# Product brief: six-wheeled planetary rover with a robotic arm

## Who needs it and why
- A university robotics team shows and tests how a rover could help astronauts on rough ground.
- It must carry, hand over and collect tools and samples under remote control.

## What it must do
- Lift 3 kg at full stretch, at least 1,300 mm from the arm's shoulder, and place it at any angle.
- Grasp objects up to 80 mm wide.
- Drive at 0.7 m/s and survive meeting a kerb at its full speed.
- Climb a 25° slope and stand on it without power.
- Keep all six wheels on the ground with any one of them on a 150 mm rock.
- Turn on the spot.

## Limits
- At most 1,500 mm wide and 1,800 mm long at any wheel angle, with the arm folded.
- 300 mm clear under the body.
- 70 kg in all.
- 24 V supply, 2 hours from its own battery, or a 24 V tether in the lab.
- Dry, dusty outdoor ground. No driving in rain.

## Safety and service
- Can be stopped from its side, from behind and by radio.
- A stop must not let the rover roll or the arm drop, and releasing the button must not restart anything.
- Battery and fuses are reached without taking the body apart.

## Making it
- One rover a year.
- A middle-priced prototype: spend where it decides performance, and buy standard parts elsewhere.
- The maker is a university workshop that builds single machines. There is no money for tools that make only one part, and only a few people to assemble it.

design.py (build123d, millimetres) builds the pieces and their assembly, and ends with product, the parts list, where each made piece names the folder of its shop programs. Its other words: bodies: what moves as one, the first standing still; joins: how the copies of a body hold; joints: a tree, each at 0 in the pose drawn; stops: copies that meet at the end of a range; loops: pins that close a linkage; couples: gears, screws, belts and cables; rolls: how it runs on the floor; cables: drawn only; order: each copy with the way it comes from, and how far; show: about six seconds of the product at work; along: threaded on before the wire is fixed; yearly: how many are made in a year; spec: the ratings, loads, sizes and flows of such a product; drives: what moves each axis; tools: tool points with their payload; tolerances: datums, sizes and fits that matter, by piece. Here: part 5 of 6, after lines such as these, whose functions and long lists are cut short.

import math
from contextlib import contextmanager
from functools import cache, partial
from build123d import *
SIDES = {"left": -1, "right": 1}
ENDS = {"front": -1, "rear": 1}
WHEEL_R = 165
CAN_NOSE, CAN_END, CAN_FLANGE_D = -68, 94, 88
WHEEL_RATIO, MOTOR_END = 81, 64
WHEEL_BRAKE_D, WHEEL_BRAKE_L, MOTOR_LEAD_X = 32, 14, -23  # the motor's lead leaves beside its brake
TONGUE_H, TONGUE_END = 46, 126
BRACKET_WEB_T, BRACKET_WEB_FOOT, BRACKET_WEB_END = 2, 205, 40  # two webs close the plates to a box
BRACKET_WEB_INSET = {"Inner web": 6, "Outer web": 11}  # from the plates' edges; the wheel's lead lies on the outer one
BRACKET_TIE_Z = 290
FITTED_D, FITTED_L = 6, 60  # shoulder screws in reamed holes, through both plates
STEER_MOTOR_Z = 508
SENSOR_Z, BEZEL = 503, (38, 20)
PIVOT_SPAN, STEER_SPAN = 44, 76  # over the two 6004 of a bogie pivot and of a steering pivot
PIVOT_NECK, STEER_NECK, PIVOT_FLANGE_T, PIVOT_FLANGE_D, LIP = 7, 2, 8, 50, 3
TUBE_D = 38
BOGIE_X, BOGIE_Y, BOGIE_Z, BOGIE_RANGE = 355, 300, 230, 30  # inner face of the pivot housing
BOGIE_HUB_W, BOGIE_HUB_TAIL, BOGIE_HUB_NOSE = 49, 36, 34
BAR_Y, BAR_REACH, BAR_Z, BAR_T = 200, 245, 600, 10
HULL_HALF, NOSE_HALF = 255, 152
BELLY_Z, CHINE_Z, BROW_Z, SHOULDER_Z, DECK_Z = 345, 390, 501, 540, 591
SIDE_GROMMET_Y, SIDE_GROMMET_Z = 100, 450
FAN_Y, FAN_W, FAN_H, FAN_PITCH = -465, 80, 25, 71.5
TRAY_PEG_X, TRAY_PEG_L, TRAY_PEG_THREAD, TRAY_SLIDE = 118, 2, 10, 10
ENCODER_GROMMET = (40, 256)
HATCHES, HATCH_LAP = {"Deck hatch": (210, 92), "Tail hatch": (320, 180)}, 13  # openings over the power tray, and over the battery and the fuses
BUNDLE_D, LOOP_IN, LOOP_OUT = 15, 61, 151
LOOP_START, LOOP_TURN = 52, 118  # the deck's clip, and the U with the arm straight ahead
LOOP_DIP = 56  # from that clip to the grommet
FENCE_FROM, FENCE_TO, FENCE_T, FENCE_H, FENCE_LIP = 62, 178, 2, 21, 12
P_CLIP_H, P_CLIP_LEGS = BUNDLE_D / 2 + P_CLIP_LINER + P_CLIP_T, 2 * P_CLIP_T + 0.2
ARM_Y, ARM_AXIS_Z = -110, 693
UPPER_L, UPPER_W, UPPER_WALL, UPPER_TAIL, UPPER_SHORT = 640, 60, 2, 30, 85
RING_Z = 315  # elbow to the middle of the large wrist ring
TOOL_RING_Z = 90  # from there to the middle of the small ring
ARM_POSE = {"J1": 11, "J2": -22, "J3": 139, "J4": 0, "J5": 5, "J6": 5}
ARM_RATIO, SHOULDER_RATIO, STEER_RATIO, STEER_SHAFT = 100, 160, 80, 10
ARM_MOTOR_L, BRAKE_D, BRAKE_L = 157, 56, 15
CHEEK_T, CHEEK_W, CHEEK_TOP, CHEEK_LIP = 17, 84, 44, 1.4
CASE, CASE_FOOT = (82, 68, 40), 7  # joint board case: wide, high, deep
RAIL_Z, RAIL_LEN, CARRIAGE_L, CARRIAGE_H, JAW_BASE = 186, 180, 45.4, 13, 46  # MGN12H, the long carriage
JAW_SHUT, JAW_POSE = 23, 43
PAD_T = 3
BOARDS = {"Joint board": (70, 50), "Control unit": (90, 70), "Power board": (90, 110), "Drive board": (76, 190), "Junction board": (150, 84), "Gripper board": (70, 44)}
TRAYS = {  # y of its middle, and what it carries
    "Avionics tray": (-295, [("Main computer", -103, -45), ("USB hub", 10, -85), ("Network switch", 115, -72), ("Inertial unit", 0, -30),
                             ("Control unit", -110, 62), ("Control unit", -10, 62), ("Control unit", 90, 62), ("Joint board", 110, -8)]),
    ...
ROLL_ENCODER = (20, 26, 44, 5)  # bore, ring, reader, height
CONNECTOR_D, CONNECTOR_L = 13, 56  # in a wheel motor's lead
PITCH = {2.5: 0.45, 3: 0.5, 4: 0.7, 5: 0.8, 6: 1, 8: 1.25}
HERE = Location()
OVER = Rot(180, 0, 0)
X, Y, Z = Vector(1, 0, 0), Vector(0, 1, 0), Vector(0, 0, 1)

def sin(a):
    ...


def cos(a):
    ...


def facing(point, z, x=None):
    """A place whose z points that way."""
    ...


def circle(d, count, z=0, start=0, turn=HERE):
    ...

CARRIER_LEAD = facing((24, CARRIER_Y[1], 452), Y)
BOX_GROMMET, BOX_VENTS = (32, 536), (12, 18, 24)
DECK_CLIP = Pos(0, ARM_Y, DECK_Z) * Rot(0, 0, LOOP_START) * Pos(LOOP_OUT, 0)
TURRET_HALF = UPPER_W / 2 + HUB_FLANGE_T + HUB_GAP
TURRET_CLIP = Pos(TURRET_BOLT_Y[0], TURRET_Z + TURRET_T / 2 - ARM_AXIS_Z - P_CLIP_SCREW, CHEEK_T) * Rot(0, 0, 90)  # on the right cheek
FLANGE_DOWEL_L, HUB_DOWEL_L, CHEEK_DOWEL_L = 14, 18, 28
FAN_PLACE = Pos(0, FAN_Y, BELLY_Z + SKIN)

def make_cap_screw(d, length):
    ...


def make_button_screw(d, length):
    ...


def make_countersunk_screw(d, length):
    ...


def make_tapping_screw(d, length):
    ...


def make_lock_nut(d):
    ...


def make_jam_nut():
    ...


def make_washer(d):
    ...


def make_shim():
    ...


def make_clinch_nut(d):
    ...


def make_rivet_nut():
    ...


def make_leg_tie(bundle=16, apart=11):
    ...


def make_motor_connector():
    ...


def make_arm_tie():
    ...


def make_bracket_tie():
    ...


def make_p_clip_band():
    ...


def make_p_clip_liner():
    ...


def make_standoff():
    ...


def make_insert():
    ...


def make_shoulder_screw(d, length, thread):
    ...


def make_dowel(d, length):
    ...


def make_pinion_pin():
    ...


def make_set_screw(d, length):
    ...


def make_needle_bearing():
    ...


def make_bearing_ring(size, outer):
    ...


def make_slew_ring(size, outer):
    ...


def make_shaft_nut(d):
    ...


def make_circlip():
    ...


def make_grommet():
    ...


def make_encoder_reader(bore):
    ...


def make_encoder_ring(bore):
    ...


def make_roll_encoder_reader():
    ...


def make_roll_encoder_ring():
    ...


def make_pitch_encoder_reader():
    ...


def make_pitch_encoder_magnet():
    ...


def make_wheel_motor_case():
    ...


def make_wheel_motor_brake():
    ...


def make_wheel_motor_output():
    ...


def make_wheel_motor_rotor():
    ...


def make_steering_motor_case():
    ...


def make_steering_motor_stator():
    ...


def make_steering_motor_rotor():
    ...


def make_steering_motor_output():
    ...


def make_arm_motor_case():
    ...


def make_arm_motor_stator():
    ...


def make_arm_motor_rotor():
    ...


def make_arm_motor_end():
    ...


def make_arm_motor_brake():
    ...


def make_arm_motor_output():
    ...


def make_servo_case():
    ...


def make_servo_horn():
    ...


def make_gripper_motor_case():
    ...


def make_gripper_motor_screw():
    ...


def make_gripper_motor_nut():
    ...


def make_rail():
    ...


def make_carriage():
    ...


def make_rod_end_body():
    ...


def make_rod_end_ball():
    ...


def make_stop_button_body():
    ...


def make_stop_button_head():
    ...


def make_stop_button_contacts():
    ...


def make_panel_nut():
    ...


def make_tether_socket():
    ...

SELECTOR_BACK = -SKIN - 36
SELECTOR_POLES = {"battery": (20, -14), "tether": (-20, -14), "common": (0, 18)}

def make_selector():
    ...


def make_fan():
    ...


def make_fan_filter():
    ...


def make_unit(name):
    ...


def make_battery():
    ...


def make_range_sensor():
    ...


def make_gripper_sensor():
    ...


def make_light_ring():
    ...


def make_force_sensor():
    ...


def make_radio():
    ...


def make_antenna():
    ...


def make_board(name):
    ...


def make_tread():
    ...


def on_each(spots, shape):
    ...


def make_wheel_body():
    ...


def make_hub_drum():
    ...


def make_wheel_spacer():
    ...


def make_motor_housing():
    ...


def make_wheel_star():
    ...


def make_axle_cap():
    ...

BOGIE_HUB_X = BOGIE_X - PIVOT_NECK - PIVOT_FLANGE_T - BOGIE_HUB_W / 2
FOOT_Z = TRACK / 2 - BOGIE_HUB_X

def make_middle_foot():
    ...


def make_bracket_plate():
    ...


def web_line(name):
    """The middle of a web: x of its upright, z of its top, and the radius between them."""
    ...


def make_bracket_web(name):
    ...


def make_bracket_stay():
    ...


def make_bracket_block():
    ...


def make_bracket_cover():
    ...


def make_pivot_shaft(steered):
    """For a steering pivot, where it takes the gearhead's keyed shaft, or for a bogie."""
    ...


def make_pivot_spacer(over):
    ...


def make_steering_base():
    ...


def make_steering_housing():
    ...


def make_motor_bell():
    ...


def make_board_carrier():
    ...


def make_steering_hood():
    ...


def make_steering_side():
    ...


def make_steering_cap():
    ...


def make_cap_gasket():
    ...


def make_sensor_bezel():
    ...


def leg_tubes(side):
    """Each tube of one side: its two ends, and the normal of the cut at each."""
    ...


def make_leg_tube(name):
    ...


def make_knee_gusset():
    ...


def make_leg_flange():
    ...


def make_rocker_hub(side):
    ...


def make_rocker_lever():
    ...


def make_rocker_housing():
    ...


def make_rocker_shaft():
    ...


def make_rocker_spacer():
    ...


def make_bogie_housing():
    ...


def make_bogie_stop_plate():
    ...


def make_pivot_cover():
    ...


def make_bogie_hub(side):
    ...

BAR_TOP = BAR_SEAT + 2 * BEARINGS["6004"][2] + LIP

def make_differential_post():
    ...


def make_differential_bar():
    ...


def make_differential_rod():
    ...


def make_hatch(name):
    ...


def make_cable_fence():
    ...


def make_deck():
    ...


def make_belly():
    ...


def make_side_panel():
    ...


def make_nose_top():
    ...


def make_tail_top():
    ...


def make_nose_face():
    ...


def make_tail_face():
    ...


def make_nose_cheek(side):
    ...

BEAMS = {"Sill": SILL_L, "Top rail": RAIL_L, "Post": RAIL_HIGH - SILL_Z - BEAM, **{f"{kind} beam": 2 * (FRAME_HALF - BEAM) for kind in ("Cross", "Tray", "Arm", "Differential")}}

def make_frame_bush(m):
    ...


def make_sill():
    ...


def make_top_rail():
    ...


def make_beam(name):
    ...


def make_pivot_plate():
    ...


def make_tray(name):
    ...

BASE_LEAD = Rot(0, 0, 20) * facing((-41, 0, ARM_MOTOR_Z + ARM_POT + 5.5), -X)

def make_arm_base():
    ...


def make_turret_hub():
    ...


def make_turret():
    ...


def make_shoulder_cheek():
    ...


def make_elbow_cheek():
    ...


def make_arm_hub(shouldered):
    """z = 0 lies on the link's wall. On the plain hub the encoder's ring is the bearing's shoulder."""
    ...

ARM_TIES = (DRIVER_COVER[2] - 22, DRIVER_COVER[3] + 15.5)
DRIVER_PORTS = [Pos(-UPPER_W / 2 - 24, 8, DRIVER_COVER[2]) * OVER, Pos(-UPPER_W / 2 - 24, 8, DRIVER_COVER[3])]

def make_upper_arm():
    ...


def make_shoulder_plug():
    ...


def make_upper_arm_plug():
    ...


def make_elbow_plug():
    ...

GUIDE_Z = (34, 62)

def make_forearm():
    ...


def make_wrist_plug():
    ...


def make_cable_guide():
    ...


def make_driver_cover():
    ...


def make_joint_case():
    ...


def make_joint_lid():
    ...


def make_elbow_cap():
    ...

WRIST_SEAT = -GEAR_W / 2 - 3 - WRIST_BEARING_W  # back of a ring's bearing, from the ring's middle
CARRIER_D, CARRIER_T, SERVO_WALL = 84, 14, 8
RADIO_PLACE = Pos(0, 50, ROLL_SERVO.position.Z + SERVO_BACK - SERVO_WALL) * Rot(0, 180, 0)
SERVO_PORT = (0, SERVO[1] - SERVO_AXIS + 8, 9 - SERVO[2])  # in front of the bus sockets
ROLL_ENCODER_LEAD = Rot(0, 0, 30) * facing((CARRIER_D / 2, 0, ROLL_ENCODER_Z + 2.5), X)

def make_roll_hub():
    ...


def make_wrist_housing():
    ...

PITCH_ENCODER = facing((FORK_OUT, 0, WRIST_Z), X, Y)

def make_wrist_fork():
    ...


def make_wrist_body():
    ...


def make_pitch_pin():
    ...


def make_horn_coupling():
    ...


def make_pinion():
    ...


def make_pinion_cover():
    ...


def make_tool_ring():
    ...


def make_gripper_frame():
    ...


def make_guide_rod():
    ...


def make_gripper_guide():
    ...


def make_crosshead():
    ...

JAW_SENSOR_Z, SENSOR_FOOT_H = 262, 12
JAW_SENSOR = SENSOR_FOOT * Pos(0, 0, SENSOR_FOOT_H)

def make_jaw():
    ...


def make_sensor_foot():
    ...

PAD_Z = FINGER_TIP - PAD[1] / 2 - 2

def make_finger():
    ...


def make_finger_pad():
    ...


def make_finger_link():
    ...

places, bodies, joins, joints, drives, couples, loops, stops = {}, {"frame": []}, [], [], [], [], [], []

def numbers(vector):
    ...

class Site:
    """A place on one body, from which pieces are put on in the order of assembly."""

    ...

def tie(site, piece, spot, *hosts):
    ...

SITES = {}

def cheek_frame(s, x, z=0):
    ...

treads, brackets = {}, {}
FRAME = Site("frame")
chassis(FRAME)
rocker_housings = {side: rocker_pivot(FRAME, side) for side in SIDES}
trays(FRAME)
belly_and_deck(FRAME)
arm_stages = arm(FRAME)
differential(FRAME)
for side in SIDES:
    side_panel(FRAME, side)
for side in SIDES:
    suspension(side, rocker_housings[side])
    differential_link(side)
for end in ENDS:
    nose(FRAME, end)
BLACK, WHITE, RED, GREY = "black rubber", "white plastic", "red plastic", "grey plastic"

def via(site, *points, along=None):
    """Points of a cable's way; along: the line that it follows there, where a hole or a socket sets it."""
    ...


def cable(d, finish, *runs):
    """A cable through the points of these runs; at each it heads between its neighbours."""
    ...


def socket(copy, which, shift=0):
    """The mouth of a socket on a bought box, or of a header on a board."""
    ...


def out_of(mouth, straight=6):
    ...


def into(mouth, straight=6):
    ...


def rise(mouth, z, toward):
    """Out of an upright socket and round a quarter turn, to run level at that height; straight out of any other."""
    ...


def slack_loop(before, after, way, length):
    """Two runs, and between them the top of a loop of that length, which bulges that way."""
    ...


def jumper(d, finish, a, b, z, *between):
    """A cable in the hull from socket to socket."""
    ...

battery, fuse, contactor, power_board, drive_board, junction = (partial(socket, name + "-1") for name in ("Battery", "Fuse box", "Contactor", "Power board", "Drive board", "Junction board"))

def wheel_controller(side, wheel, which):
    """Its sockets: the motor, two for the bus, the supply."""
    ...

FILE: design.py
def power_wiring():
    pole = lambda name, shift=0: SITES["selector"].at(Pos(*SELECTOR_POLES[name], SELECTOR_BACK - 12) * OVER * Pos(shift, 0, 0))
    tether = [SITES["tether"].at(spot) for spot in circle(11, 3, -20, 90, OVER)]
    button = lambda name, y: SITES[name + " button"].at(Pos(5, y, -45) * OVER)
    jumper(7, RED, battery(1), fuse(5), 498)
    jumper(7, RED, fuse(4), pole("battery"), 448, (112, 455))
    jumper(5, RED, tether[0], fuse(3), 484, (-50, 492), (70, 450))
    jumper(5, RED, fuse(2), pole("tether"), 434)
    jumper(3, RED, tether[1], fuse(1), 470, (-44, 480), (60, 440))
    jumper(3, RED, fuse(0), battery(2), 478)
    jumper(5, BLACK, tether[2], drive_board("minus", -3), 440, (-120, 490))
    jumper(7, BLACK, battery(0), drive_board("minus", 3), 496)
    jumper(7, RED, pole("common", 2), contactor(3), 512, (84, 440), (80, 230))
    jumper(7, RED, contactor(2), drive_board("plus"), 522, (-70, 225), (-116, 290))
    jumper(3, RED, drive_board("plus", 5), socket("Dump resistor-1", 1), 470, (-104, 290))
    jumper(3, BLACK, drive_board("minus").at(Pos(0, -5)), socket("Dump resistor-1", 0), 464, (-112, 290))
    jumper(5, RED, pole("common", -3), power_board("supply", 3.6), 460, (96, 440))
    jumper(5, BLACK, battery(0, 5), power_board("supply", -3.6), 487)
    jumper(3, GREY, power_board("contactor"), contactor(1), 452)
    jumper(2.5, RED, power_board("button", -1.3), button("deck", -14), 502, (-70, 140))
    jumper(2.5, RED, button("deck", 14), button("tail", 14), 508, (-104, 200), (-96, 420), (-40, 470))
    jumper(2.5, RED, button("tail", -14), power_board("button", 1.3), 475, (24, 475), (78, 420))
    jumper(3, GREY, power_board("monitor"), socket("Control unit-1", "input 1"), 536, (-70, -40), (-110, -130))
    jumper(3, GREY, power_board("enable"), socket("Control unit-1", "serial"), 542, (-85, -30), (-128, -130))
    jumper(2.5, GREY, contactor(0), junction("relay"), 446, (-8, 104))
    for volts, z, k in (("12 V", 484, 1), ("5 V", 442, 0)):
        jumper(5, RED, power_board("converter " + volts), socket(f"Converter {volts}-1", 1 - k), z, (95 - 30 * k, 150))
        jumper(5, GREY, socket(f"Converter {volts}-1", k), junction(volts), 432)
    for side, s in SIDES.items():
        for k, wheel in enumerate(("front", "middle", "rear")):
            jumper(5, RED, drive_board(f"{wheel} wheel {side}"), wheel_controller(side, wheel, 3), (420 if s < 0 else 480) + 8 * k, *[(-60, 205 + 15 * k)] * (s > 0))
            jumper(2.5, RED, junction(f"{wheel} {side} brake"), wheel_controller(side, wheel, 0).at(Pos(3.6, 3.1)), 452 + 5 * k)
    jumper(5, RED, drive_board("arm left"), socket("Arm driver-1", 2), 452, (-110, 215))


def logic_wiring():
    chain = [(side, wheel) for side, row in (("left", ("front", "middle", "rear")), ("right", ("rear", "middle", "front"))) for wheel in row]
    jumper(3, GREY, junction("controllers"), wheel_controller(*chain[0], 1), 414, (-40, -42))
    for a, b in zip(chain, chain[1:]):
        jumper(3, GREY, wheel_controller(*a, 2), wheel_controller(*b, 1), 411 if a[0] == b[0] else 438, *[(0, 128)] * (a[0] != b[0]))
    jumper(5, GREY, junction("computer"), socket("Main computer-1", 0), 485, (-95, -110))
    jumper(4, GREY, junction("computer bus"), socket("Main computer-1", 1), 476, (-62, -75), (-85, -130))
    jumper(4, GREY, junction("switch"), socket("Network switch-1", 3), 446, (30, -56), (100, -110))
    jumper(4, GREY, junction("units"), socket("Control unit-1", "bus"), 428, (-50, -68), (-76, -120))
    jumper(4, GREY, junction("units on"), socket("Control unit-3", "bus on"), 436, (52, -72), (66, -130))
    jumper(4, GREY, junction("field bus"), socket("Control unit-2", "field bus"), 422, (56, -90), (48, -165))
    jumper(3, GREY, junction("serial"), socket("Control unit-3", "serial"), 478, (72, -60), (74, -130))
    jumper(2.5, GREY, junction("fan"), FRAME.at(FAN_PLACE * Pos(2 - FAN_W / 2, 24, FAN_H)), 404, (-52, -80), (-56, -160), (-45, -240), (-38, -300), (-36, -380))
    jumper(4, GREY, socket("Main computer-1", 2), socket("Network switch-1", 0), 466)
    jumper(4, BLACK, socket("Main computer-1", 3), socket("USB hub-1", 0), 450)
    jumper(3, BLACK, socket("USB hub-1", 2), socket("Inertial unit-1", 0), 412)
    for a, b in (("Control unit-1", "Control unit-2"), ("Control unit-2", "Control unit-3")):
        jumper(4, GREY, socket(a, "bus on"), socket(b, "bus"), 416)
    # The base joint's board and driver lie in the hull.
    jumper(4, GREY, socket("Control unit-3", "field bus"), socket("Joint board-1", "bus"), 425)
    jumper(3, GREY, socket("Joint board-1", "driver"), socket("Arm driver-1", 3), 506, (130, -110))
    motor_lead("Arm motor case-1", -1, rise(socket("Arm driver-1", 0), 470, (-80, 40)), via(FRAME, (-84, 30, 470), (-84, -70, 452)))
    cable(3, GREY, via(FRAME.at(Pos(0, ARM_Y, -1.5) * BASE_LEAD), (0, 0, -10), (0, 0, 3), along=Z), via(FRAME, (-62, ARM_Y - 26, 560), (-50, -200, 494)), rise(socket("Joint board-1", "encoder"), 456, (-50, -200))[::-1])


def motor_lead(motor, s, *runs):
    """To the socket on that side of an arm motor, and on to its brake."""
    cable(4.5, BLACK, *runs, into(SITES[motor].at(facing((s * 28.5, 0, 138), X * s)), 8))
    cable(2.5, BLACK, via(SITES[motor], (s * 28.5, 0, 143), (s * 39, 0, 148), (s * 39, 0, 160), (s * BRAKE_D / 2, 0, ARM_MOTOR_L + BRAKE_L / 2)))


# Where each strand of a leg's harness lies in a grommet, and round a tube (degrees from the underside).
STRANDS = {"wheel": (6, (-3.4, -2.6), 74), "feed": (4, (-3.6, 3.2), 44), "bus": (4, (3.6, 3.2), 58), "middle": (6, (3.4, -2.6), 91), "encoder": (3, (0, 5.3), 32)}
# The tubes that the harness lies on: their body, and whether on their upper side; where it is tied; where a wheel's connector is tied.
HARNESS = {"Thigh tube": ("rocker", False), "Shin tube": ("rocker", False), "Rocker tube": ("rocker", True), "Bogie tube": ("bogie", True), "Middle tube": ("bogie", False)}
TIES = {"Shin tube": 0.2, "Rocker tube": 0.65, "Bogie tube": 0.35}
CONNECTORS, CONNECTOR_ANGLE = {"Shin tube": 0.62, "Bogie tube": 0.7, "Middle tube": 0.6}, 105
# Lengths of the free loops; at the ends of their joints' ranges each keeps a tenth to spare.
ROCKER_LOOP, STEER_LOOP = {"front": 250, "rear": 160}, 235
SHOULDER_LOOP = {"left": 200, "right": 335, "step": 260, "bus": 220}  # to the two motors, to their driver and to the elbow's board


def on_tube(side, tube, angle, fraction):
    """A site on a tube's axis, its x turned by that angle from the underside (or the top) toward the hull."""
    (start, _, end, _), (body, upper) = leg_tubes(side)[tube if tube == "Middle tube" else f"{tube} {side}"], HARNESS[tube]
    way = (end - start).normalized()
    down = (way * way.Z - Z).normalized()
    inward = way.cross(down) * (-1 if way.cross(down).X * SIDES[side] > 0 else 1)
    return Site(f"{side} {body}", facing(start + (end - start) * fraction, way, down * cos(angle) * (-1 if upper else 1) + inward * sin(angle)))


def beside(side, tube, strand, fraction=None):
    d, _, angle = STRANDS[strand]
    return via(on_tube(side, tube, angle, fraction or TIES[tube]), ((TUBE_D + d + 2) / 2, 0, 0), along=Z)


def connector(side, tube):
    return on_tube(side, tube, CONNECTOR_ANGLE, CONNECTORS[tube]).at(Pos((TUBE_D + CONNECTOR_D) / 2, 0, 0))


def connector_ends(side, tube):
    """The end toward the hull, and the one toward the wheel."""
    return [connector(side, tube).at(spot) for spot in (Pos(0, 0, -CONNECTOR_L / 2) * OVER, Pos(0, 0, CONNECTOR_L / 2))]


def leave_hull(mouth, side, end, strand, *between):
    """Through the side panel, and in a loop to the rocker."""
    s, e, (_, (u, v), angle) = SIDES[side], ENDS[end], STRANDS[strand]
    y, z = e * SIDE_GROMMET_Y + u, SIDE_GROMMET_Z + v
    way = [*between, (s * 175, y)]
    run = rise(mouth, z + 12, way[0]) + via(FRAME, *[(*p, z + 12) for p in between]) + via(FRAME, (s * 215, y, z), (s * (HULL_HALF + 5), y, z), along=X) + via(FRAME, (s * (282 - u), y + e * 14, z - 4))
    fan = (angle - STRANDS["bus"][2]) / 60
    if end == "front":
        return slack_loop(run, beside(side, "Thigh tube", strand, 0.9) + beside(side, "Shin tube", strand), (-s * fan / 2, -0.5, -1), ROCKER_LOOP[end])
    return slack_loop(run, beside(side, "Rocker tube", strand), (-s * (0.3 + fan / 2), 1, 0.8), ROCKER_LOOP[end])


def round_the_bogie(side, strand, run, after):
    """The loop hangs inboard of the hub, near its axis."""
    s, fan = SIDES[side], (STRANDS[strand][2] - STRANDS["bus"][2]) / 3
    x = s * (BOGIE_HUB_X - BOGIE_HUB_W / 2 - 12 - fan)
    return run + via(Site(side + " rocker"), (x + s * 22, BOGIE_Y - 68, BOGIE_Z + 84 - fan)) + via(Site(side + " bogie"), (x, BOGIE_Y - (30 if strand == "middle" else 8), BOGIE_Z + 32)) + after


def down_the_leg(mouth, side, end, strand, *between):
    """From a socket in the hull to the tie on the last long tube of a corner's leg."""
    run = leave_hull(mouth, side, end, strand, *between)
    return run if end == "front" else round_the_bogie(side, strand, run, beside(side, "Bogie tube", strand))


def into_the_box(side, end, strand):
    (_, (u, v), angle), box, i = STRANDS[strand], SITES[f"{end} {side} box"], SIDES[side] * ENDS[end]
    y, z, fan = BOX_GROMMET[0] + u, BOX_GROMMET[1] + v, (angle - 74) / 3
    return via(box, (i * (62 + fan), 165, 478 + fan), (i * (95 + fan), 105, 510 + fan), (i * (84 + fan), y + 16, z)) + via(box, (i * 54, y, z), (i * 41, y, z), along=X)


def to_the_wheel_motor(axle):
    return via(axle, (MOTOR_LEAD_X / 2, 0, CAN_END)) + via(axle, (MOTOR_LEAD_X, 0, MOTOR_END + 8), along=Z)


def corner_wiring(side, end, number):
    s, e, name = SIDES[side], ENDS[end], f"{end} {side}"
    box, fork, axle, i = SITES[name + " box"], SITES[name + " fork"], SITES[name + " wheel"], s * e
    card, driver, tube = f"Joint board-{number + 1}", f"Steering driver-{number}", "Shin tube" if e < 0 else "Bogie tube"
    near, far = connector_ends(side, tube)
    y, z = (a + b for a, b in zip(BOX_GROMMET, STRANDS["wheel"][1]))
    x, top, r = (size + (BRACKET_WEB_T + STRANDS["wheel"][0] + 1) / 2 for size in web_line("Outer web"))
    cable(6, BLACK, down_the_leg(wheel_controller(side, end, 0), side, end, "wheel", *([(s * 150, -60)] if e < 0 else [])), into(near))
    through = out_of(far) + into_the_box(side, end, "wheel") + via(box, (-i * 41, y, z), (-i * 54, y, z), along=X) + via(box, (-i * 85, y, z))
    down = via(fork, (x - 30, 0, top + 4)) + via(fork, (x + 1, 0, top - r + 30), (x, 0, BRACKET_TIE_Z), (x, 0, BRACKET_WEB_FOOT), along=Z) + via(fork, (x - 14, 0, WHEEL_R + 14), (x - 32, 0, WHEEL_R + 5))
    cable(6, BLACK, slack_loop(through, down, box.way(Vector(-i, 0.6, 0.2)), STEER_LOOP), via(axle, (0, 0, TONGUE_END - 4), along=Z), to_the_wheel_motor(axle))
    tie(fork, "Bracket tie", Pos(0, 0, BRACKET_TIE_Z), brackets[name])
    cable(4, BLACK, down_the_leg(drive_board(f"{end} steering {side}"), side, end, "feed", *[(-72, 240)] * (s > 0), *([(s * 90, 170), (s * 95, -30)] if e < 0 else [(s * 125, 175)])), beside(side, tube, "feed", CONNECTORS[tube]), into_the_box(side, end, "feed"),
          via(box, (i * 22, 50, 541), (i * 16, 74, 532), (16, 85, 516)), into(socket(driver, 2), 5))
    cable(4, GREY, down_the_leg(junction(name), side, end, "bus", (s * 125, e * 62)), beside(side, tube, "bus", CONNECTORS[tube]), into_the_box(side, end, "bus"),
          via(box, (i * 33, 35, 528), (i * 30, 35, 500), (i * 22, 36, 480)), into(socket(card, "bus" if i < 0 else "bus on"), 3))
    cable(2.5, GREY, out_of(socket(card, "driver"), 3), via(box, (19, 33, 462)), via(box.at(CARRIER_LEAD), (0, 0, -16), (0, 0, 14), along=Z), via(box, (20, 86, 464)), into(socket(driver, 0), 5))
    cable(3, BLACK, out_of(socket(driver, 1), 5), via(box, (8, 87, 506), (4, 74, 538), (0, 45, 580)), into(box.at(facing((0, 26, STEER_MOTOR_Z + 95), Y)), 4))
    cable(2.5, GREY, out_of(socket(card, "encoder"), 3), via(box, (-10, 38, 503), (-3, 40, 492)), via(box, (0, 33, 488), (0, 27, 488)))
    cable(2.5, GREY, out_of(socket(card, "sensor"), 3), via(box, (14, 34, 517), (33, 10, 520), (31, -22, 517), (18, -36, 506), (10, -37.5, SENSOR_Z)))
    cable(2.5, GREY, out_of(socket(card, "light"), 3), via(box, (22, 36, 522), (29, 20, 560), (29, 6, 596), (20, 0, 610.5), (10, 0, 612), (3, 0, 620), (10, 0, 627), (18, 0, 619)))


def side_wiring(side):
    s, axle, pivot, top = SIDES[side], SITES[f"middle {side} wheel"], SITES[side + " bogie pivot"], PIVOT_SPAN + LIP
    near, far = connector_ends(side, "Middle tube")
    cable(6, BLACK, round_the_bogie(side, "middle", leave_hull(wheel_controller(side, "middle", 0), side, "rear", "middle"), into(near, 20)))
    cable(6, BLACK, out_of(far), via(Site(side + " bogie"), (s * 266, 34, 184), (s * 266, 6, 167)), via(axle, (0, 0, FOOT_Z + 20), along=Z), to_the_wheel_motor(axle))
    cable(3, GREY, leave_hull(socket("Control unit-2", "input 1" if s < 0 else "input 3"), side, "rear", "encoder", (s * 100, -130), (s * 156, -40), (s * 158, 50)),
          via(pivot, (-88, s * 30, top - 22), (-62, s * 14, top + 10)), via(pivot, (-36, 0, top + 9), (-26, 0, top + 8), along=X))
    host = lambda tube: f"{tube}-{(s + 3) // 2}" if tube == "Middle tube" else f"{tube} {side}-1"
    for tube, fraction in TIES.items():
        tie(on_tube(side, tube, STRANDS["bus"][2] + 3, fraction), "Leg tie", HERE, host(tube))
    for tube, fraction in CONNECTORS.items():
        plug = connector(side, tube).put("Motor connector", way=X, travel=20)
        tie(on_tube(side, tube, CONNECTOR_ANGLE, fraction), "Connector tie", HERE, host(tube), plug)


def base_loop(turret):
    """Sites along the bundle's axis, z pointing on: up through the deck, the first clip, the fence, the U, the base, the second clip."""
    base, clip, r = FRAME.at(Pos(0, ARM_Y, DECK_Z + BUNDLE_D / 2)), FRAME.at(DECK_CLIP), (LOOP_OUT - LOOP_IN) / 2
    turn = LOOP_TURN + ARM_POSE["J1"] * LOOP_IN / (LOOP_IN + LOOP_OUT)
    onward = lambda x, z, s=1: facing((x, 0, z), Y * s, X * s)
    stations = [clip.at(Pos(0, -LOOP_DIP, z)) for z in (-30, 3)] + [clip.at(Pos(0, y) * onward(0, z)) for y, z in ((17 - LOOP_DIP, 20), (-9, P_CLIP_H), (9, P_CLIP_H))]
    stations += [base.at(Rot(0, 0, a) * onward(LOOP_OUT, 0.5)) for a in (FENCE_FROM + 4, (FENCE_FROM + turn) / 2, turn)]
    stations += [base.at(Rot(0, 0, turn) * Pos(LOOP_IN + r, 0) * Rot(0, 0, a) * onward(r, z)) for a, z in ((45, 2), (90, 6), (135, 6.5), (180, 6.5))]
    stations += [base.at(Rot(0, 0, turn - a) * onward(LOOP_IN, 6.5, -1)) for a in (25, 50)]
    return stations + [turret.at(cheek_frame(1, TURRET_HALF, ARM_AXIS_Z) * TURRET_CLIP * facing((0, y, P_CLIP_H), Y, -Z)) for y in (-9, 9)]

def arm_wiring():
    turret, upper, fore, fork, wrist, tool = (SITES[f"J{k}"] for k in range(1, 7))
    edge = UPPER_W / 2
    stations = base_loop(turret)
    cable(BUNDLE_D, BLACK, *[via(station, (0, 0, 0), along=Z) for station in stations[3:]])  # braided sleeve, from clip to clip

    def to_turret(mouth, k, *between):
        """Through the deck, and in the sleeve round the loop that lets the base turn; cable 3, the thickest, lies in the middle."""
        lay = (0, 0, 0) if k == 3 else circle(9, 5)[k - (k > 3)].position
        run = rise(mouth, 505 + 5 * k, between[0]) + via(FRAME, *[(*p, 505 + 5 * k) for p in between])
        return run + [point for station in stations for point in via(station, lay, along=Z)] + via(turret, (84 + 3 * k, -78, 628), (122 + 6 * k, -88, 696 + 4 * k))

    cable(3, GREY, rise(socket("Control unit-2", "input 2"), 550, (62, -150)), via(FRAME, (62, -150, 550), (64, -40, 550), (40, 225, 550)), via(FRAME, *[(*ENCODER_GROMMET, DECK_Z + z) for z in (-8, 5)], along=Z),
          via(FRAME, (30, 266, 624)), via(Site("differential"), (6, BAR_Y + 52, BAR_TOP + 5), (0, BAR_Y + 28.5, BAR_TOP + 3)))
    cases = {name: SITES[name + " case"] for name in ("shoulder", "elbow")}
    port = lambda name, u, v: via(cases[name], *[(6 + u, CHEEK_TOP + CASE[1] / 2 + v, CASE[0] + z) for z in (10, -6)], along=Z)
    cable(4, WHITE, to_turret(socket("Joint board-1", "bus on"), 0, (118, -130), (134, -70)), via(turret, (165, -35, 768)), port("shoulder", 0, 4.5), into(socket("Joint board-6", "bus"), 3))
    lower, higher = "Arm driver-2", "Arm driver-3"
    gate = lambda k, u, v: via(upper, *[DRIVER_PORTS[k].position + Vector(u, v, z * (2 * k - 1)) for z in (10, -6)], along=Z)
    cable(5, BLACK, to_turret(drive_board("arm right"), 3, (-80, 240), (60, 90), (112, 16)), via(turret, (70, -75, 735)), via(upper, (0, -62, 95), (-48, -20, 190)), gate(0, 0, -5), into(socket(lower, 0), 4))
    cable(4, RED, out_of(socket(lower, 0, 3), 4), via(upper, (-66, -8, 320), (-66, -8, 360)), into(socket(higher, 0), 4))
    loop = slack_loop(via(turret, (160, 50, 790)), via(upper, (0, 50, 150), (-48, 25, 200)), turret.way(Y), SHOULDER_LOOP["step"])
    cable(3, WHITE, out_of(socket("Joint board-6", "driver"), 3), port("shoulder", 4.5, 0)[::-1], loop, gate(0, 0, 5), into(socket(lower, 3), 4))
    for s, motor, shift in ((-1, "Shoulder motor case-1", -5), (1, "Shoulder motor case-2", 5)):
        crossing = via(upper, (-62, 20, 170), (-75, 48, 100)) if s < 0 else via(upper, (-44, 36, 180), (20, 60, 90))
        loop = slack_loop(via(turret, (s * 190, 62, 700)), crossing[::-1], turret.way(Y - Z / 2), SHOULDER_LOOP["left" if s < 0 else "right"])
        motor_lead(motor, s, out_of(socket(lower, 1 if s < 0 else 2), 8), gate(0, shift, 0)[::-1], loop[::-1])
    for name, card in (("shoulder", "Joint board-6"), ("elbow", "Joint board-7")):
        cable(3, WHITE, out_of(socket(card, "encoder"), 3), port(name, 0, -4.5)[::-1], via(cases[name], (-30, 66, 108), (-58, 40, 60), (-56, 10, 10), (-46, 2, -3), (-32, 0, -3)))
    loop = slack_loop(via(turret, (150, 30, 830)), via(upper, (45, 55, 165)), turret.way(Y + Z / 4), SHOULDER_LOOP["bus"])
    cable(4, WHITE, out_of(socket("Joint board-6", "bus on"), 3), port("shoulder", -4.5, 0)[::-1], loop, via(upper, *[(12, edge + 3, z) for z in ARM_TIES], along=Z), via(upper, (-10, 54, 555), (-90, 55, 610), (-160, 25, 695)),
          port("elbow", -4.5, 0), into(socket("Joint board-7", "bus"), 3))
    cable(3, WHITE, out_of(socket("Joint board-7", "driver"), 3), port("elbow", 4.5, 0)[::-1], via(upper, (-140, -45, 690), (-100, -58, 620), (-62, -15, 530)), gate(1, 0, -4), into(socket(higher, 3), 4))
    motor_lead("Elbow motor case-1", 1, out_of(socket(higher, 2), 4), gate(1, -2, 4)[::-1], via(upper, (-90, -5, 540), (-170, -52, 590)))

    def up_the_arm(k):
        """Behind the upper arm, round the elbow and through the cable guide; k counts four cables."""
        u, x, y = 6 * (k - 2), 6 * (k // 2) - 3, 42.5 + 6 * (k % 2)
        return (via(turret, (162 + 6 * k, -30, 745), (162 + 6 * k, 60, 745), (70, 122 + 6 * k, 760)) + via(upper, (u, 66, 130)) + via(upper, *[(u, edge + 3, z) for z in ARM_TIES], along=Z) + via(upper, (u, 70, 620))
                + via(fore, (u, 40, -85), (u, 70, -30)) + via(fore, (x, y, GUIDE_Z[0] - 4), (x, y, GUIDE_Z[1] + 4), along=Z))

    cable(4, GREY, to_turret(socket("Network switch-1", 1), 1, (128, -140), (138, -70)), up_the_arm(1), via(fore, (-4, 52, 150)), into(fore.at(RADIO_PLACE * Pos(6, 12, 24)), 10))

    def servo_port(name, s, lift=0):
        px, py, pz = SERVO_PORT
        return via(SITES[name + " servo"], *[(s * x, py + y, pz + lift) for x, y in ((44, 2), (30, 0), (14, 0), (4, -5), (3, -11))])

    def pitch_port(x):
        return via(SITES["J5 servo"], *[(x * k, SERVO_PORT[1] + y, SERVO_PORT[2]) for k, y in ((2.5, 10), (1, -2), (1, -11))])

    def through_roll(u):
        return via(fore, (-34, 44 + u, 200 + u), (-58 + u, 22, 190), (-52, 4 + u, 150), (-28, u, 142), (-6, u, 165), (0, u, 215), (0, u, RING_Z - 30)) + via(fork, (0, u, -8), (2 * u, 12, 6), (3 * u - 8, 46, 7))

    cable(4, BLACK, to_turret(junction("roll servo"), 4, (96, -6)), up_the_arm(3), via(fore, (16, 42, 150), (56, 48, 235)), servo_port("J4", -1, -2))
    cable(4, BLACK, to_turret(junction("wrist servos"), 5, (98, -2)), up_the_arm(2), via(fore, (-10, 40, 150)), through_roll(-2.5), pitch_port(3.6))
    cable(4, BLACK, pitch_port(-3.6)[::-1], via(fork, (-24, 68, 70), (-28, 50, 115)), via(wrist, (-35, 24, 26), (-44, -5, 42)), servo_port("J6", -1))
    for site, z, name, s in ((fore, RING_Z, "J4", -1), (wrist, TOOL_RING_Z, "J6", 1)):
        hole = site.at(Pos(0, 0, z + WRIST_SEAT) * ROLL_ENCODER_LEAD)
        cable(2.5, GREY, via(hole, (0, 0, (ROLL_ENCODER[2] - CARRIER_D) / 2), (0, 0, 4), along=Z), via(site, (56, 20, z + WRIST_SEAT - 20)), servo_port(name, s, 2))
    cable(2.5, GREY, via(fork.at(PITCH_ENCODER), (0, -34, 1.5), (0, -50, 3), (6, -82, 3), (30, -96, 3)), via(fork, (32, 58, 27), (-4, 68, 32)), pitch_port(0))
    card = "Gripper board-1"
    cable(4, WHITE, to_turret(junction("gripper"), 2, (94, -10)), up_the_arm(0), via(fore, (-14, 46, 150)), through_roll(2.5), via(fork, (4, 62, 20), (2, 76, 55), (-4, 72, 110)),
          via(wrist, (0, 48, 26), (0, 20, 36), (0, 4, 42), (0, 0, 60)), via(tool, (0, 0, 80), (0, -10, 91), (0, -28, 93), (-4, -38, 112), (-12, -56, 148)), into(socket(card, "bus"), 3))
    cable(3, BLACK, out_of(socket(card, "motor"), 3), via(tool, (16, -56, 146), (10, -44, 118), (4, -30, 108), (0, -21, 108)))
    for side, s in SIDES.items():
        jaw = SITES[side + " jaw"]
        cable(2, BLACK, out_of(socket(card, "force " + side), 3), via(tool, (s * 26, -56, 212)), via(jaw, (s * 16, -36, 260), (s * 24, -10, 320), (s * 24, 0, PAD_Z - 4), (s * 12, 0, PAD_Z), (-s * (JAW_SHUT - PAD_T - 0.5), 0, PAD_Z)))
    x = JAW_SENSOR.position.X - 11
    cable(2.5, BLACK, out_of(socket(card, "sensor"), 3), via(tool, (-12, -60, 215)), via(SITES["left jaw"], (x, -42, 238), (x, -10, 254), (x, 0, JAW_SENSOR_Z + 6)))


power_wiring()
logic_wiring()
for number, (side, end) in enumerate(((side, end) for side in SIDES for end in ENDS), 1):
    corner_wiring(side, end, number)
for side in SIDES:
    side_wiring(side)
arm_wiring()


def copies(piece, shape):
    return on_each(places[piece], shape)


if __name__ == "__main__":
    assembly = Compound(children=[
        *copies("Sill", make_sill()),  # Sill
        *copies("Cross beam", make_beam("Cross beam")),  # Cross beam
        *copies("Tray beam", make_beam("Tray beam")),  # Tray beam
        *copies("Post", make_beam("Post")),  # Post
        *copies("Top rail", make_top_rail()),  # Top rail
        *copies("Arm beam", make_beam("Arm beam")),  # Arm beam
        *copies("Differential beam", make_beam("Differential beam")),  # Differential beam
        *copies("Frame bush M6", make_frame_bush(6)),  # Frame bush M6
        *copies("Rivet nut M4", make_rivet_nut()),  # Rivet nut M4
        *copies("Frame bush M8", make_frame_bush(8)),  # Frame bush M8
        *copies("Avionics tray", make_tray("Avionics tray")),  # Avionics tray
        *copies("Clinch nut M4", make_clinch_nut(4)),  # Clinch nut M4
        *copies("Main computer", make_unit("Main computer")),  # Main computer
        *copies("Button screw M4x8", make_button_screw(4, 8)),  # Button screw M4x8
        *copies("USB hub", make_unit("USB hub")),  # USB hub
        *copies("Network switch", make_unit("Network switch")),  # Network switch
        *copies("Inertial unit", make_unit("Inertial unit")),  # Inertial unit
        *copies("Standoff M3x10", make_standoff()),  # Standoff M3x10
        *copies("Control unit", make_board("Control unit")),  # Control unit
        *copies("Button screw M3x6", make_button_screw(3, 6)),  # Button screw M3x6
        *copies("Joint board", make_board("Joint board")),  # Joint board
        *copies("Button screw M4x12", make_button_screw(4, 12)),  # Button screw M4x12
        *copies("Battery tray", make_tray("Battery tray")),  # Battery tray
        *copies("Battery", make_battery()),  # Battery
        *copies("Junction board", make_board("Junction board")),  # Junction board
        *copies("Drive board", make_board("Drive board")),  # Drive board
        *copies("Wheel controller", make_unit("Wheel controller")),  # Wheel controller
        *copies("Power tray", make_tray("Power tray")),  # Power tray
        *copies("Shoulder screw 5x2", make_shoulder_screw(5, TRAY_PEG_L, TRAY_PEG_THREAD)),  # Shoulder screw 5x2
        *copies("Power board", make_board("Power board")),  # Power board
        *copies("Converter 12 V", make_unit("Converter 12 V")),  # Converter 12 V
        *copies("Converter 5 V", make_unit("Converter 5 V")),  # Converter 5 V
        *copies("Contactor", make_unit("Contactor")),  # Contactor
        *copies("Fuse box", make_unit("Fuse box")),  # Fuse box
        *copies("Dump resistor", make_unit("Dump resistor")),  # Dump resistor
        *copies("Arm driver", make_unit("Arm driver")),  # Arm driver
        *copies("Pivot plate", make_pivot_plate()),  # Pivot plate
        *copies("Dowel 6x14", make_dowel(6, FLANGE_DOWEL_L)),  # Dowel 6x14
        *copies("Cap screw M6x45", make_cap_screw(6, 45)),  # Cap screw M6x45
        *copies("Lock nut M6", make_lock_nut(6)),  # Lock nut M6
        *copies("Rocker housing", make_rocker_housing()),  # Rocker housing
        *copies("Bearing 6005 outer ring", make_bearing_ring("6005", outer=True)),  # Bearing 6005 outer ring
        *copies("Bearing 6005 inner ring", make_bearing_ring("6005", outer=False)),  # Bearing 6005 inner ring
        *copies("Rocker spacer", make_rocker_spacer()),  # Rocker spacer
        *copies("Rocker shaft", make_rocker_shaft()),  # Rocker shaft
        *copies("Shaft nut M25", make_shaft_nut(25)),  # Shaft nut M25
        *copies("Cap screw M6x16", make_cap_screw(6, 16)),  # Cap screw M6x16
        *copies("Belly", make_belly()),  # Belly
        *copies("Clinch nut M3", make_clinch_nut(3)),  # Clinch nut M3
        *copies("Fan", make_fan()),  # Fan
        *copies("Fan filter", make_fan_filter()),  # Fan filter
        *copies("Button screw M4x35", make_button_screw(4, 35)),  # Button screw M4x35
        *copies("Deck", make_deck()),  # Deck
        *copies("Cable fence", make_cable_fence()),  # Cable fence
        *copies("P-clip band", make_p_clip_band()),  # P-clip band
        *copies("P-clip liner", make_p_clip_liner()),  # P-clip liner
        *copies("Deck hatch", make_hatch("Deck hatch")),  # Deck hatch
        *copies("Stop button body", make_stop_button_body()),  # Stop button body
        *copies("Stop button head", make_stop_button_head()),  # Stop button head
        *copies("Tether socket", make_tether_socket()),  # Tether socket
        *copies("Panel nut M22", make_panel_nut()),  # Panel nut M22
        *copies("Stop button contacts", make_stop_button_contacts()),  # Stop button contacts
        *copies("Grommet", make_grommet()),  # Grommet
        *copies("Arm base", make_arm_base()),  # Arm base
        *copies("Countersunk screw M6x45", make_countersunk_screw(6, 45)),  # Countersunk screw M6x45
        *copies("Encoder 25 reader", make_encoder_reader(25)),  # Encoder 25 reader
        *copies("Encoder 25 ring", make_encoder_ring(25)),  # Encoder 25 ring
        *copies("Cap screw M3x12", make_cap_screw(3, 12)),  # Cap screw M3x12
        *copies("Base bearing outer ring", make_slew_ring("Base bearing", outer=True)),  # Base bearing outer ring
        *copies("Base bearing inner ring", make_slew_ring("Base bearing", outer=False)),  # Base bearing inner ring
        *copies("Cap screw M4x16", make_cap_screw(4, 16)),  # Cap screw M4x16
        *copies("Turret hub", make_turret_hub()),  # Turret hub
        *copies("Turret", make_turret()),  # Turret
        *copies("Cap screw M4x25", make_cap_screw(4, 25)),  # Cap screw M4x25
        *copies("Arm motor case", make_arm_motor_case()),  # Arm motor case
        *copies("Arm motor stator", make_arm_motor_stator()),  # Arm motor stator
        *copies("Arm motor end", make_arm_motor_end()),  # Arm motor end
        *copies("Arm motor brake", make_arm_motor_brake()),  # Arm motor brake
        *copies("Arm motor rotor", make_arm_motor_rotor()),  # Arm motor rotor
        *copies("Arm motor output", make_arm_motor_output()),  # Arm motor output
        *copies("Cap screw M5x16", make_cap_screw(5, 16)),  # Cap screw M5x16
        *copies("Differential post", make_differential_post()),  # Differential post
        *copies("Cap screw M8x40", make_cap_screw(8, 40)),  # Cap screw M8x40
        *copies("Differential bar", make_differential_bar()),  # Differential bar
        *copies("Bearing 6004 outer ring", make_bearing_ring("6004", outer=True)),  # Bearing 6004 outer ring
        *copies("Bearing 6004 inner ring", make_bearing_ring("6004", outer=False)),  # Bearing 6004 inner ring
        *copies("Encoder 20 reader", make_encoder_reader(20)),  # Encoder 20 reader
        *copies("Encoder 20 ring", make_encoder_ring(20)),  # Encoder 20 ring
        *copies("Shaft nut M20", make_shaft_nut(20)),  # Shaft nut M20
        *copies("Side panel", make_side_panel()),  # Side panel
        *copies("Nose top", make_nose_top()),  # Nose top
        *copies("Nose cheek left", make_nose_cheek("left")),  # Nose cheek left
        *copies("Nose cheek right", make_nose_cheek("right")),  # Nose cheek right
        *copies("Nose face", make_nose_face()),  # Nose face
        *copies("Tail face", make_tail_face()),  # Tail face
        *copies("Tail top", make_tail_top()),  # Tail top
        *copies("Tail hatch", make_hatch("Tail hatch")),  # Tail hatch
        *copies("Supply selector", make_selector()),  # Supply selector
        *copies("Rocker lever", make_rocker_lever()),  # Rocker lever
        *copies("Rocker hub left", make_rocker_hub("left")),  # Rocker hub left
        *copies("Thigh tube left", make_leg_tube("Thigh tube left")),  # Thigh tube left
        *copies("Shin tube left", make_leg_tube("Shin tube left")),  # Shin tube left
        *copies("Ankle tube", make_leg_tube("Ankle tube")),  # Ankle tube
        *copies("Leg flange", make_leg_flange()),  # Leg flange
        *copies("Knee gusset", make_knee_gusset()),  # Knee gusset
        *copies("Rocker tube left", make_leg_tube("Rocker tube left")),  # Rocker tube left
        *copies("Bogie housing", make_bogie_housing()),  # Bogie housing
        *copies("Pivot spacer", make_pivot_spacer(PIVOT_SPAN)),  # Pivot spacer
        *copies("Bogie stop plate", make_bogie_stop_plate()),  # Bogie stop plate
        *copies("Cap screw M4x12", make_cap_screw(4, 12)),  # Cap screw M4x12
        *copies("Pivot shaft", make_pivot_shaft(steered=False)),  # Pivot shaft
        *copies("Pivot cover", make_pivot_cover()),  # Pivot cover
        *copies("Cap screw M4x10", make_cap_screw(4, 10)),  # Cap screw M4x10
        *copies("Bogie hub left", make_bogie_hub("left")),  # Bogie hub left
        *copies("Middle tube", make_leg_tube("Middle tube")),  # Middle tube
        *copies("Middle foot", make_middle_foot()),  # Middle foot
        *copies("Bogie tube left", make_leg_tube("Bogie tube left")),  # Bogie tube left
        *copies("Heel tube", make_leg_tube("Heel tube")),  # Heel tube
        *copies("Cap screw M5x20", make_cap_screw(5, 20)),  # Cap screw M5x20
        *copies("Cap screw M6x25", make_cap_screw(6, 25)),  # Cap screw M6x25
        *copies("Motor housing", make_motor_housing()),  # Motor housing
        *copies("Wheel motor case", make_wheel_motor_case()),  # Wheel motor case
        *copies("Wheel motor brake", make_wheel_motor_brake()),  # Wheel motor brake
        *copies("Wheel motor output", make_wheel_motor_output()),  # Wheel motor output
        *copies("Wheel motor rotor", make_wheel_motor_rotor()),  # Wheel motor rotor
        *copies("Cap screw M5x12", make_cap_screw(5, 12)),  # Cap screw M5x12
        *copies("Hub drum", make_hub_drum()),  # Hub drum
        *copies("Bearing 6812 outer ring", make_bearing_ring("6812", outer=True)),  # Bearing 6812 outer ring
        *copies("Bearing 6812 inner ring", make_bearing_ring("6812", outer=False)),  # Bearing 6812 inner ring
        *copies("Wheel spacer", make_wheel_spacer()),  # Wheel spacer
        *copies("Circlip", make_circlip()),  # Circlip
        *copies("Wheel body", make_wheel_body()),  # Wheel body
        *copies("Tread", make_tread()),  # Tread
        *copies("Tapping screw 2.9x9.5", make_tapping_screw(2.9, 9.5)),  # Tapping screw 2.9x9.5
        *copies("Button screw M4x30", make_button_screw(4, 30)),  # Button screw M4x30
        *copies("Wheel star", make_wheel_star()),  # Wheel star
        *copies("Tapping screw 4.2x19", make_tapping_screw(4.2, 19)),  # Tapping screw 4.2x19
        *copies("Cap screw M5x14", make_cap_screw(5, 14)),  # Cap screw M5x14
        *copies("Steering base", make_steering_base()),  # Steering base
        *copies("Steering housing", make_steering_housing()),  # Steering housing
        *copies("Steering spacer", make_pivot_spacer(STEER_SPAN)),  # Steering spacer
        *copies("Steering shaft", make_pivot_shaft(steered=True)),  # Steering shaft
        *copies("Motor bell", make_motor_bell()),  # Motor bell
        *copies("Steering motor case", make_steering_motor_case()),  # Steering motor case
        *copies("Steering motor stator", make_steering_motor_stator()),  # Steering motor stator
        *copies("Steering motor rotor", make_steering_motor_rotor()),  # Steering motor rotor
        *copies("Steering motor output", make_steering_motor_output()),  # Steering motor output
        *copies("Board carrier", make_board_carrier()),  # Board carrier
        *copies("Insert M4x8", make_insert()),  # Insert M4x8
        *copies("Steering driver", make_unit("Steering driver")),  # Steering driver
        *copies("Steering hood", make_steering_hood()),  # Steering hood
        *copies("Range sensor", make_range_sensor()),  # Range sensor
        *copies("Light ring", make_light_ring()),  # Light ring
        *copies("Sensor bezel", make_sensor_bezel()),  # Sensor bezel
        *copies("Cap gasket", make_cap_gasket()),  # Cap gasket
        *copies("Steering cap", make_steering_cap()),  # Steering cap
        *copies("Steering side", make_steering_side()),  # Steering side
        *copies("Button screw M3x8", make_button_screw(3, 8)),  # Button screw M3x8
        *copies("Bracket block", make_bracket_block()),  # Bracket block
        *copies("Bracket plate", make_bracket_plate()),  # Bracket plate
        *copies("Bracket cover", make_bracket_cover()),  # Bracket cover
        *copies("Button screw M6x12", make_button_screw(6, 12)),  # Button screw M6x12
        *copies("Bracket stay", make_bracket_stay()),  # Bracket stay
        *copies("Inner web", make_bracket_web("Inner web")),  # Inner web
        *copies("Outer web", make_bracket_web("Outer web")),  # Outer web
        *copies("Shoulder screw 6x60", make_shoulder_screw(FITTED_D, FITTED_L, 9.5)),  # Shoulder screw 6x60
        *copies("Button screw M4x10", make_button_screw(4, 10)),  # Button screw M4x10
        *copies("Axle cap", make_axle_cap()),  # Axle cap
        *copies("Differential rod", make_differential_rod()),  # Differential rod
        *copies("Rod end body", make_rod_end_body()),  # Rod end body
        *copies("Rod end ball", make_rod_end_ball()),  # Rod end ball
        *copies("Jam nut M8", make_jam_nut()),  # Jam nut M8
        *copies("Cap screw M8x30", make_cap_screw(8, 30)),  # Cap screw M8x30
        *copies("Lock nut M8", make_lock_nut(8)),  # Lock nut M8
        *copies("Cap screw M8x35", make_cap_screw(8, 35)),  # Cap screw M8x35
        *copies("Rocker hub right", make_rocker_hub("right")),  # Rocker hub right
        *copies("Thigh tube right", make_leg_tube("Thigh tube right")),  # Thigh tube right
        *copies("Shin tube right", make_leg_tube("Shin tube right")),  # Shin tube right
        *copies("Rocker tube right", make_leg_tube("Rocker tube right")),  # Rocker tube right
        *copies("Bogie hub right", make_bogie_hub("right")),  # Bogie hub right
        *copies("Bogie tube right", make_leg_tube("Bogie tube right")),  # Bogie tube right
        *copies("Upper arm", make_upper_arm()),  # Upper arm
        *copies("Shoulder plug", make_shoulder_plug()),  # Shoulder plug
        *copies("Upper arm plug", make_upper_arm_plug()),  # Upper arm plug
        *copies("Shouldered arm hub", make_arm_hub(shouldered=True)),  # Shouldered arm hub
        *copies("Arm hub", make_arm_hub(shouldered=False)),  # Arm hub
        *copies("Dowel 6x18", make_dowel(6, HUB_DOWEL_L)),  # Dowel 6x18
        *copies("Dowel 6x28", make_dowel(6, CHEEK_DOWEL_L)),  # Dowel 6x28
        *copies("Cap screw M5x75", make_cap_screw(5, 75)),  # Cap screw M5x75
        *copies("Button screw M4x14", make_button_screw(4, 14)),  # Button screw M4x14
        *copies("Driver cover", make_driver_cover()),  # Driver cover
        *copies("Shoulder cheek", make_shoulder_cheek()),  # Shoulder cheek
        *copies("Shoulder motor case", make_arm_motor_case()),  # Shoulder motor case
        *copies("Shoulder motor stator", make_arm_motor_stator()),  # Shoulder motor stator
        *copies("Shoulder motor end", make_arm_motor_end()),  # Shoulder motor end
        *copies("Shoulder motor brake", make_arm_motor_brake()),  # Shoulder motor brake
        *copies("Shoulder motor rotor", make_arm_motor_rotor()),  # Shoulder motor rotor
        *copies("Shoulder motor output", make_arm_motor_output()),  # Shoulder motor output
        *copies("Shim", make_shim()),  # Shim
        *copies("Cap screw M6x30", make_cap_screw(6, 30)),  # Cap screw M6x30
        *copies("Joint case", make_joint_case()),  # Joint case
        *copies("Joint lid", make_joint_lid()),  # Joint lid
        *copies("Forearm", make_forearm()),  # Forearm
        *copies("Elbow plug", make_elbow_plug()),  # Elbow plug
        *copies("Wrist plug", make_wrist_plug()),  # Wrist plug
        *copies("Cap screw M5x55", make_cap_screw(5, 55)),  # Cap screw M5x55
        *copies("Cable guide", make_cable_guide()),  # Cable guide
        *copies("Elbow cheek", make_elbow_cheek()),  # Elbow cheek
        *copies("Cap screw M5x95", make_cap_screw(5, 95)),  # Cap screw M5x95
        *copies("Lock nut M5", make_lock_nut(5)),  # Lock nut M5
        *copies("Elbow motor case", make_arm_motor_case()),  # Elbow motor case
        *copies("Elbow motor stator", make_arm_motor_stator()),  # Elbow motor stator
        *copies("Elbow motor end", make_arm_motor_end()),  # Elbow motor end
        *copies("Elbow motor brake", make_arm_motor_brake()),  # Elbow motor brake
        *copies("Elbow motor rotor", make_arm_motor_rotor()),  # Elbow motor rotor
        *copies("Elbow motor output", make_arm_motor_output()),  # Elbow motor output
        *copies("Elbow cap", make_elbow_cap()),  # Elbow cap
        *copies("Wrist housing", make_wrist_housing()),  # Wrist housing
        *copies("Cap screw M4x60", make_cap_screw(4, 60)),  # Cap screw M4x60
        *copies("Lock nut M4", make_lock_nut(4)),  # Lock nut M4
        *copies("Servo case", make_servo_case()),  # Servo case
        *copies("Servo horn", make_servo_horn()),  # Servo horn
        *copies("Pinion", make_pinion()),  # Pinion
        *copies("Horn coupling", make_horn_coupling()),  # Horn coupling
        *copies("Cap screw M2.5x4", make_cap_screw(2.5, 4)),  # Cap screw M2.5x4
        *copies("Needle bearing", make_needle_bearing()),  # Needle bearing
        *copies("Pinion pin", make_pinion_pin()),  # Pinion pin
        *copies("Pinion cover", make_pinion_cover()),  # Pinion cover
        *copies("Tapping screw 2.9x16", make_tapping_screw(2.9, 16)),  # Tapping screw 2.9x16
        *copies("Roll encoder reader", make_roll_encoder_reader()),  # Roll encoder reader
        *copies("Roll encoder ring", make_roll_encoder_ring()),  # Roll encoder ring
        *copies("Cap screw M2.5x8", make_cap_screw(2.5, 8)),  # Cap screw M2.5x8
        *copies("Wrist bearing outer ring", make_slew_ring("Wrist bearing", outer=True)),  # Wrist bearing outer ring
        *copies("Wrist bearing inner ring", make_slew_ring("Wrist bearing", outer=False)),  # Wrist bearing inner ring
        *copies("Tapping screw 2.9x19", make_tapping_screw(2.9, 19)),  # Tapping screw 2.9x19
        *copies("Wrist fork", make_wrist_fork()),  # Wrist fork
        *copies("Roll hub", make_roll_hub()),  # Roll hub
        *copies("Set screw M2.5x3", make_set_screw(2.5, 3)),  # Set screw M2.5x3
        *copies("Tapping screw 3.5x16", make_tapping_screw(3.5, 16)),  # Tapping screw 3.5x16
        *copies("Cap screw M3x16", make_cap_screw(3, 16)),  # Cap screw M3x16
        *copies("Radio", make_radio()),  # Radio
        *copies("Tapping screw 3.5x9.5", make_tapping_screw(3.5, 9.5)),  # Tapping screw 3.5x9.5
        *copies("Antenna", make_antenna()),  # Antenna
        *copies("Wrist body", make_wrist_body()),  # Wrist body
        *copies("Tool ring", make_tool_ring()),  # Tool ring
        *copies("Gripper frame", make_gripper_frame()),  # Gripper frame
        *copies("Gripper motor case", make_gripper_motor_case()),  # Gripper motor case
        *copies("Gripper motor screw", make_gripper_motor_screw()),  # Gripper motor screw
        *copies("Cap screw M3x10", make_cap_screw(3, 10)),  # Cap screw M3x10
        *copies("Guide rod", make_guide_rod()),  # Guide rod
        *copies("Crosshead", make_crosshead()),  # Crosshead
        *copies("Lead screw nut", make_gripper_motor_nut()),  # Lead screw nut
        *copies("Tapping screw 2.9x13", make_tapping_screw(2.9, 13)),  # Tapping screw 2.9x13
        *copies("Gripper guide", make_gripper_guide()),  # Gripper guide
        *copies("Gripper board", make_board("Gripper board")),  # Gripper board
        *copies("Rail", make_rail()),  # Rail
        *copies("Carriage", make_carriage()),  # Carriage
        *copies("Cap screw M3x8", make_cap_screw(3, 8)),  # Cap screw M3x8
        *copies("Jaw", make_jaw()),  # Jaw
        *copies("Finger", make_finger()),  # Finger
        *copies("Tapping screw 3.5x25", make_tapping_screw(3.5, 25)),  # Tapping screw 3.5x25
        *copies("Force sensor", make_force_sensor()),  # Force sensor
        *copies("Finger pad", make_finger_pad()),  # Finger pad
        *copies("Sensor foot", make_sensor_foot()),  # Sensor foot
        *copies("Gripper sensor", make_gripper_sensor()),  # Gripper sensor
        *copies("Cap screw M3x20", make_cap_screw(3, 20)),  # Cap screw M3x20
        *copies("Tapping screw 3.5x13", make_tapping_screw(3.5, 13)),  # Tapping screw 3.5x13
        *copies("Finger link", make_finger_link()),  # Finger link
        *copies("Shoulder screw 5x10", make_shoulder_screw(5, 10, 6)),  # Shoulder screw 5x10
        *copies("Tapping screw 4.2x25", make_tapping_screw(4.2, 25)),  # Tapping screw 4.2x25
        *copies("Bearing F6800 outer ring", make_bearing_ring("F6800", outer=True)),  # Bearing F6800 outer ring
        *copies("Bearing F6800 inner ring", make_bearing_ring("F6800", outer=False)),  # Bearing F6800 inner ring
        *copies("Pitch pin", make_pitch_pin()),  # Pitch pin
        *copies("Pitch encoder reader", make_pitch_encoder_reader()),  # Pitch encoder reader
        *copies("Pitch encoder magnet", make_pitch_encoder_magnet()),  # Pitch encoder magnet
        *copies("Washer M6", make_washer(6)),  # Washer M6
        *copies("Arm tie", make_arm_tie()),  # Arm tie
        *copies("Leg tie", make_leg_tie()),  # Leg tie
        *copies("Motor connector", make_motor_connector()),  # Motor connector
        *copies("Connector tie", make_leg_tie(CONNECTOR_D / 2, (TUBE_D + CONNECTOR_D) / 2)),  # Connector tie
        *copies("Bracket tie", make_bracket_tie()),  # Bracket tie
    ])

# ---------------------------------------------------------------- product

ALU, HARD_ALU, SHEET, STEEL, STAINLESS, NYLON = "aluminium 6061-T6", "aluminium 7075-T6", "aluminium 5052-H32", "alloy steel 42CrMo4", "stainless steel 304", "PA12"
BARE, TAN, CREAM, BLUE = "aluminium", "#b9b096 paint", "#ece4c8 plastic", "#3534b4 plastic"
MADE = {
    (ALU, BARE): ["Hub drum", "Wheel spacer", "Motor housing", "Axle cap", "Middle foot", "Bracket stay", "Bracket block", "Pivot spacer", "Steering spacer", "Steering base",
                  "Steering housing", "Motor bell", "Ankle tube", "Heel tube", "Middle tube", *[f"{tube} tube {side}" for tube in ("Thigh", "Shin", "Rocker", "Bogie") for side in SIDES],
                  "Leg flange", "Knee gusset", *[f"{hub} hub {side}" for hub in ("Rocker", "Bogie") for side in SIDES], "Rocker lever", "Rocker housing", "Rocker spacer", "Bogie housing", "Differential bar", "Differential rod", *BEAMS,
                  "Frame bush M6", "Frame bush M8", "Pivot plate", "Arm base", "Turret", "Shoulder cheek", "Elbow cheek", "Upper arm", "Forearm", "Gripper guide",
                  "Upper arm plug", "Elbow plug", "Jaw"],
    (ALU, "black anodised aluminium"): ["Shoulder plug", "Roll hub"],
    (HARD_ALU, BARE): ["Wheel star", "Pinion", "Horn coupling"],
    (ALU, TAN): ["Bracket plate"],
    (SHEET, TAN): ["Steering hood", "Steering side", "Sensor bezel", "Bracket cover", *BRACKET_WEB_INSET],
    (SHEET, BARE): ["Deck", "Belly", "Side panel", "Nose top", "Nose face", "Tail top", "Tail face", "Nose cheek left", "Nose cheek right", *HATCHES, *TRAYS],
    (STEEL, "blackened steel"): ["Pivot shaft", "Steering shaft", "Rocker shaft", "Differential post", "Turret hub", "Arm hub", "Shouldered arm hub", "Pitch pin"],
    (STAINLESS, "stainless steel"): ["Tread", "Bogie stop plate"],
    (STEEL, "steel"): ["Guide rod"],
    (NYLON, "black plastic"): ["Wheel body", "Board carrier", "Pivot cover", "Wrist plug", "Cable fence", "Sensor foot"],
    (NYLON, "#b4bac0 plastic"): ["Steering cap"],
    (NYLON, CREAM): ["Wrist housing", "Wrist fork", "Wrist body", "Pinion cover", "Tool ring", "Elbow cap"],
    (NYLON, "white plastic"): ["Gripper frame", "Crosshead", "Finger link"],
    (NYLON, BLUE): ["Driver cover", "Joint case", "Joint lid", "Finger"],
    (NYLON, "#f0b818 plastic"): ["Cable guide"],
    ("rubber NR", "dark grey rubber"): ["Finger pad", "Cap gasket"],
    ("FR4", "green"): list(BOARDS),
}


def threads(spots, d, depth, male=False, pitch=None):
    return [{"male": male, "d": d, "pitch": pitch or PITCH[d], "from": numbers(s.position), "to": numbers((s * Pos(0, 0, -depth)).position)} for s in spots]


def bought(name, material, finish, grams, tapped_holes=None, **words):
    return {"bought": name, "material": material, "finish": finish, "grams": grams, **({"threads": tapped_holes} if tapped_holes else {}), **words}


def standard(name):
    kind, _, size = name.rpartition(" ")
    norm = {"Cap screw": "ISO4762", "Button screw": "ISO7380", "Countersunk screw": "ISO10642", "Set screw": "ISO4026",
            "Tapping screw": "TAPPING", "Lock nut": "ISO10511", "Jam nut": "ISO4035", "Clinch nut": "CLINCH", "Standoff": "STANDOFF", "Insert": "INSERT", "Washer": "ISO7089", "Dowel": "ISO2338"}.get(kind)
    return norm and {"bought": f"{norm} {size}"} | ({"finish": "zinc steel"} if kind.endswith("screw") else {})


WHEEL_MOTOR = "flat brushless motor 24 V 100 W 5 A with encoder and spring-applied brake (0.2 N m, 12 V coil of 6 W), on a 52 mm planetary gearbox 81:1"
STEERING_MOTOR = "NEMA 17 stepper motor 42 x 48, 1.7 A, 0.55 N m, with planetary gearbox 80:1, 20 N m, 40 N m peak"
ARM_GEAR_MOTOR, SHOULDER_GEAR_MOTOR = (f"NEMA 23 stepper motor 57 x 56, 2.8 A, 1.2 N m, with 60 mm planetary gearbox {gearbox} and 24 V spring-applied brake 1.3 N m"
                                       for gearbox in (f"{ARM_RATIO}:1", f"{SHOULDER_RATIO}:1 (high torque: 75 N m, 90 N m peak)"))
SERVO_NAME = "Dynamixel XM540-W270 servo 12 V 4.4 A, 10.6 N m stall, 30 rpm"
GRIPPER_MOTOR = "NEMA 17 stepper motor 42 x 40, 1.7 A, with Tr8 x 2 lead screw and flanged nut, 200 N"
RAIL_NAME = f"profile rail and carriage miniature 12, long, {RAIL_LEN} long, 3.72 kN"
ROD_END = "rod end M8, male, right-hand, bore 8, 10 kN"
P_CLIP = "rubber-lined P-clip DIN 3016, 15 x 15, for M6"
STOP_BUTTON = "emergency stop button 22 mm, 40 mm head, twist release, 2 NC"
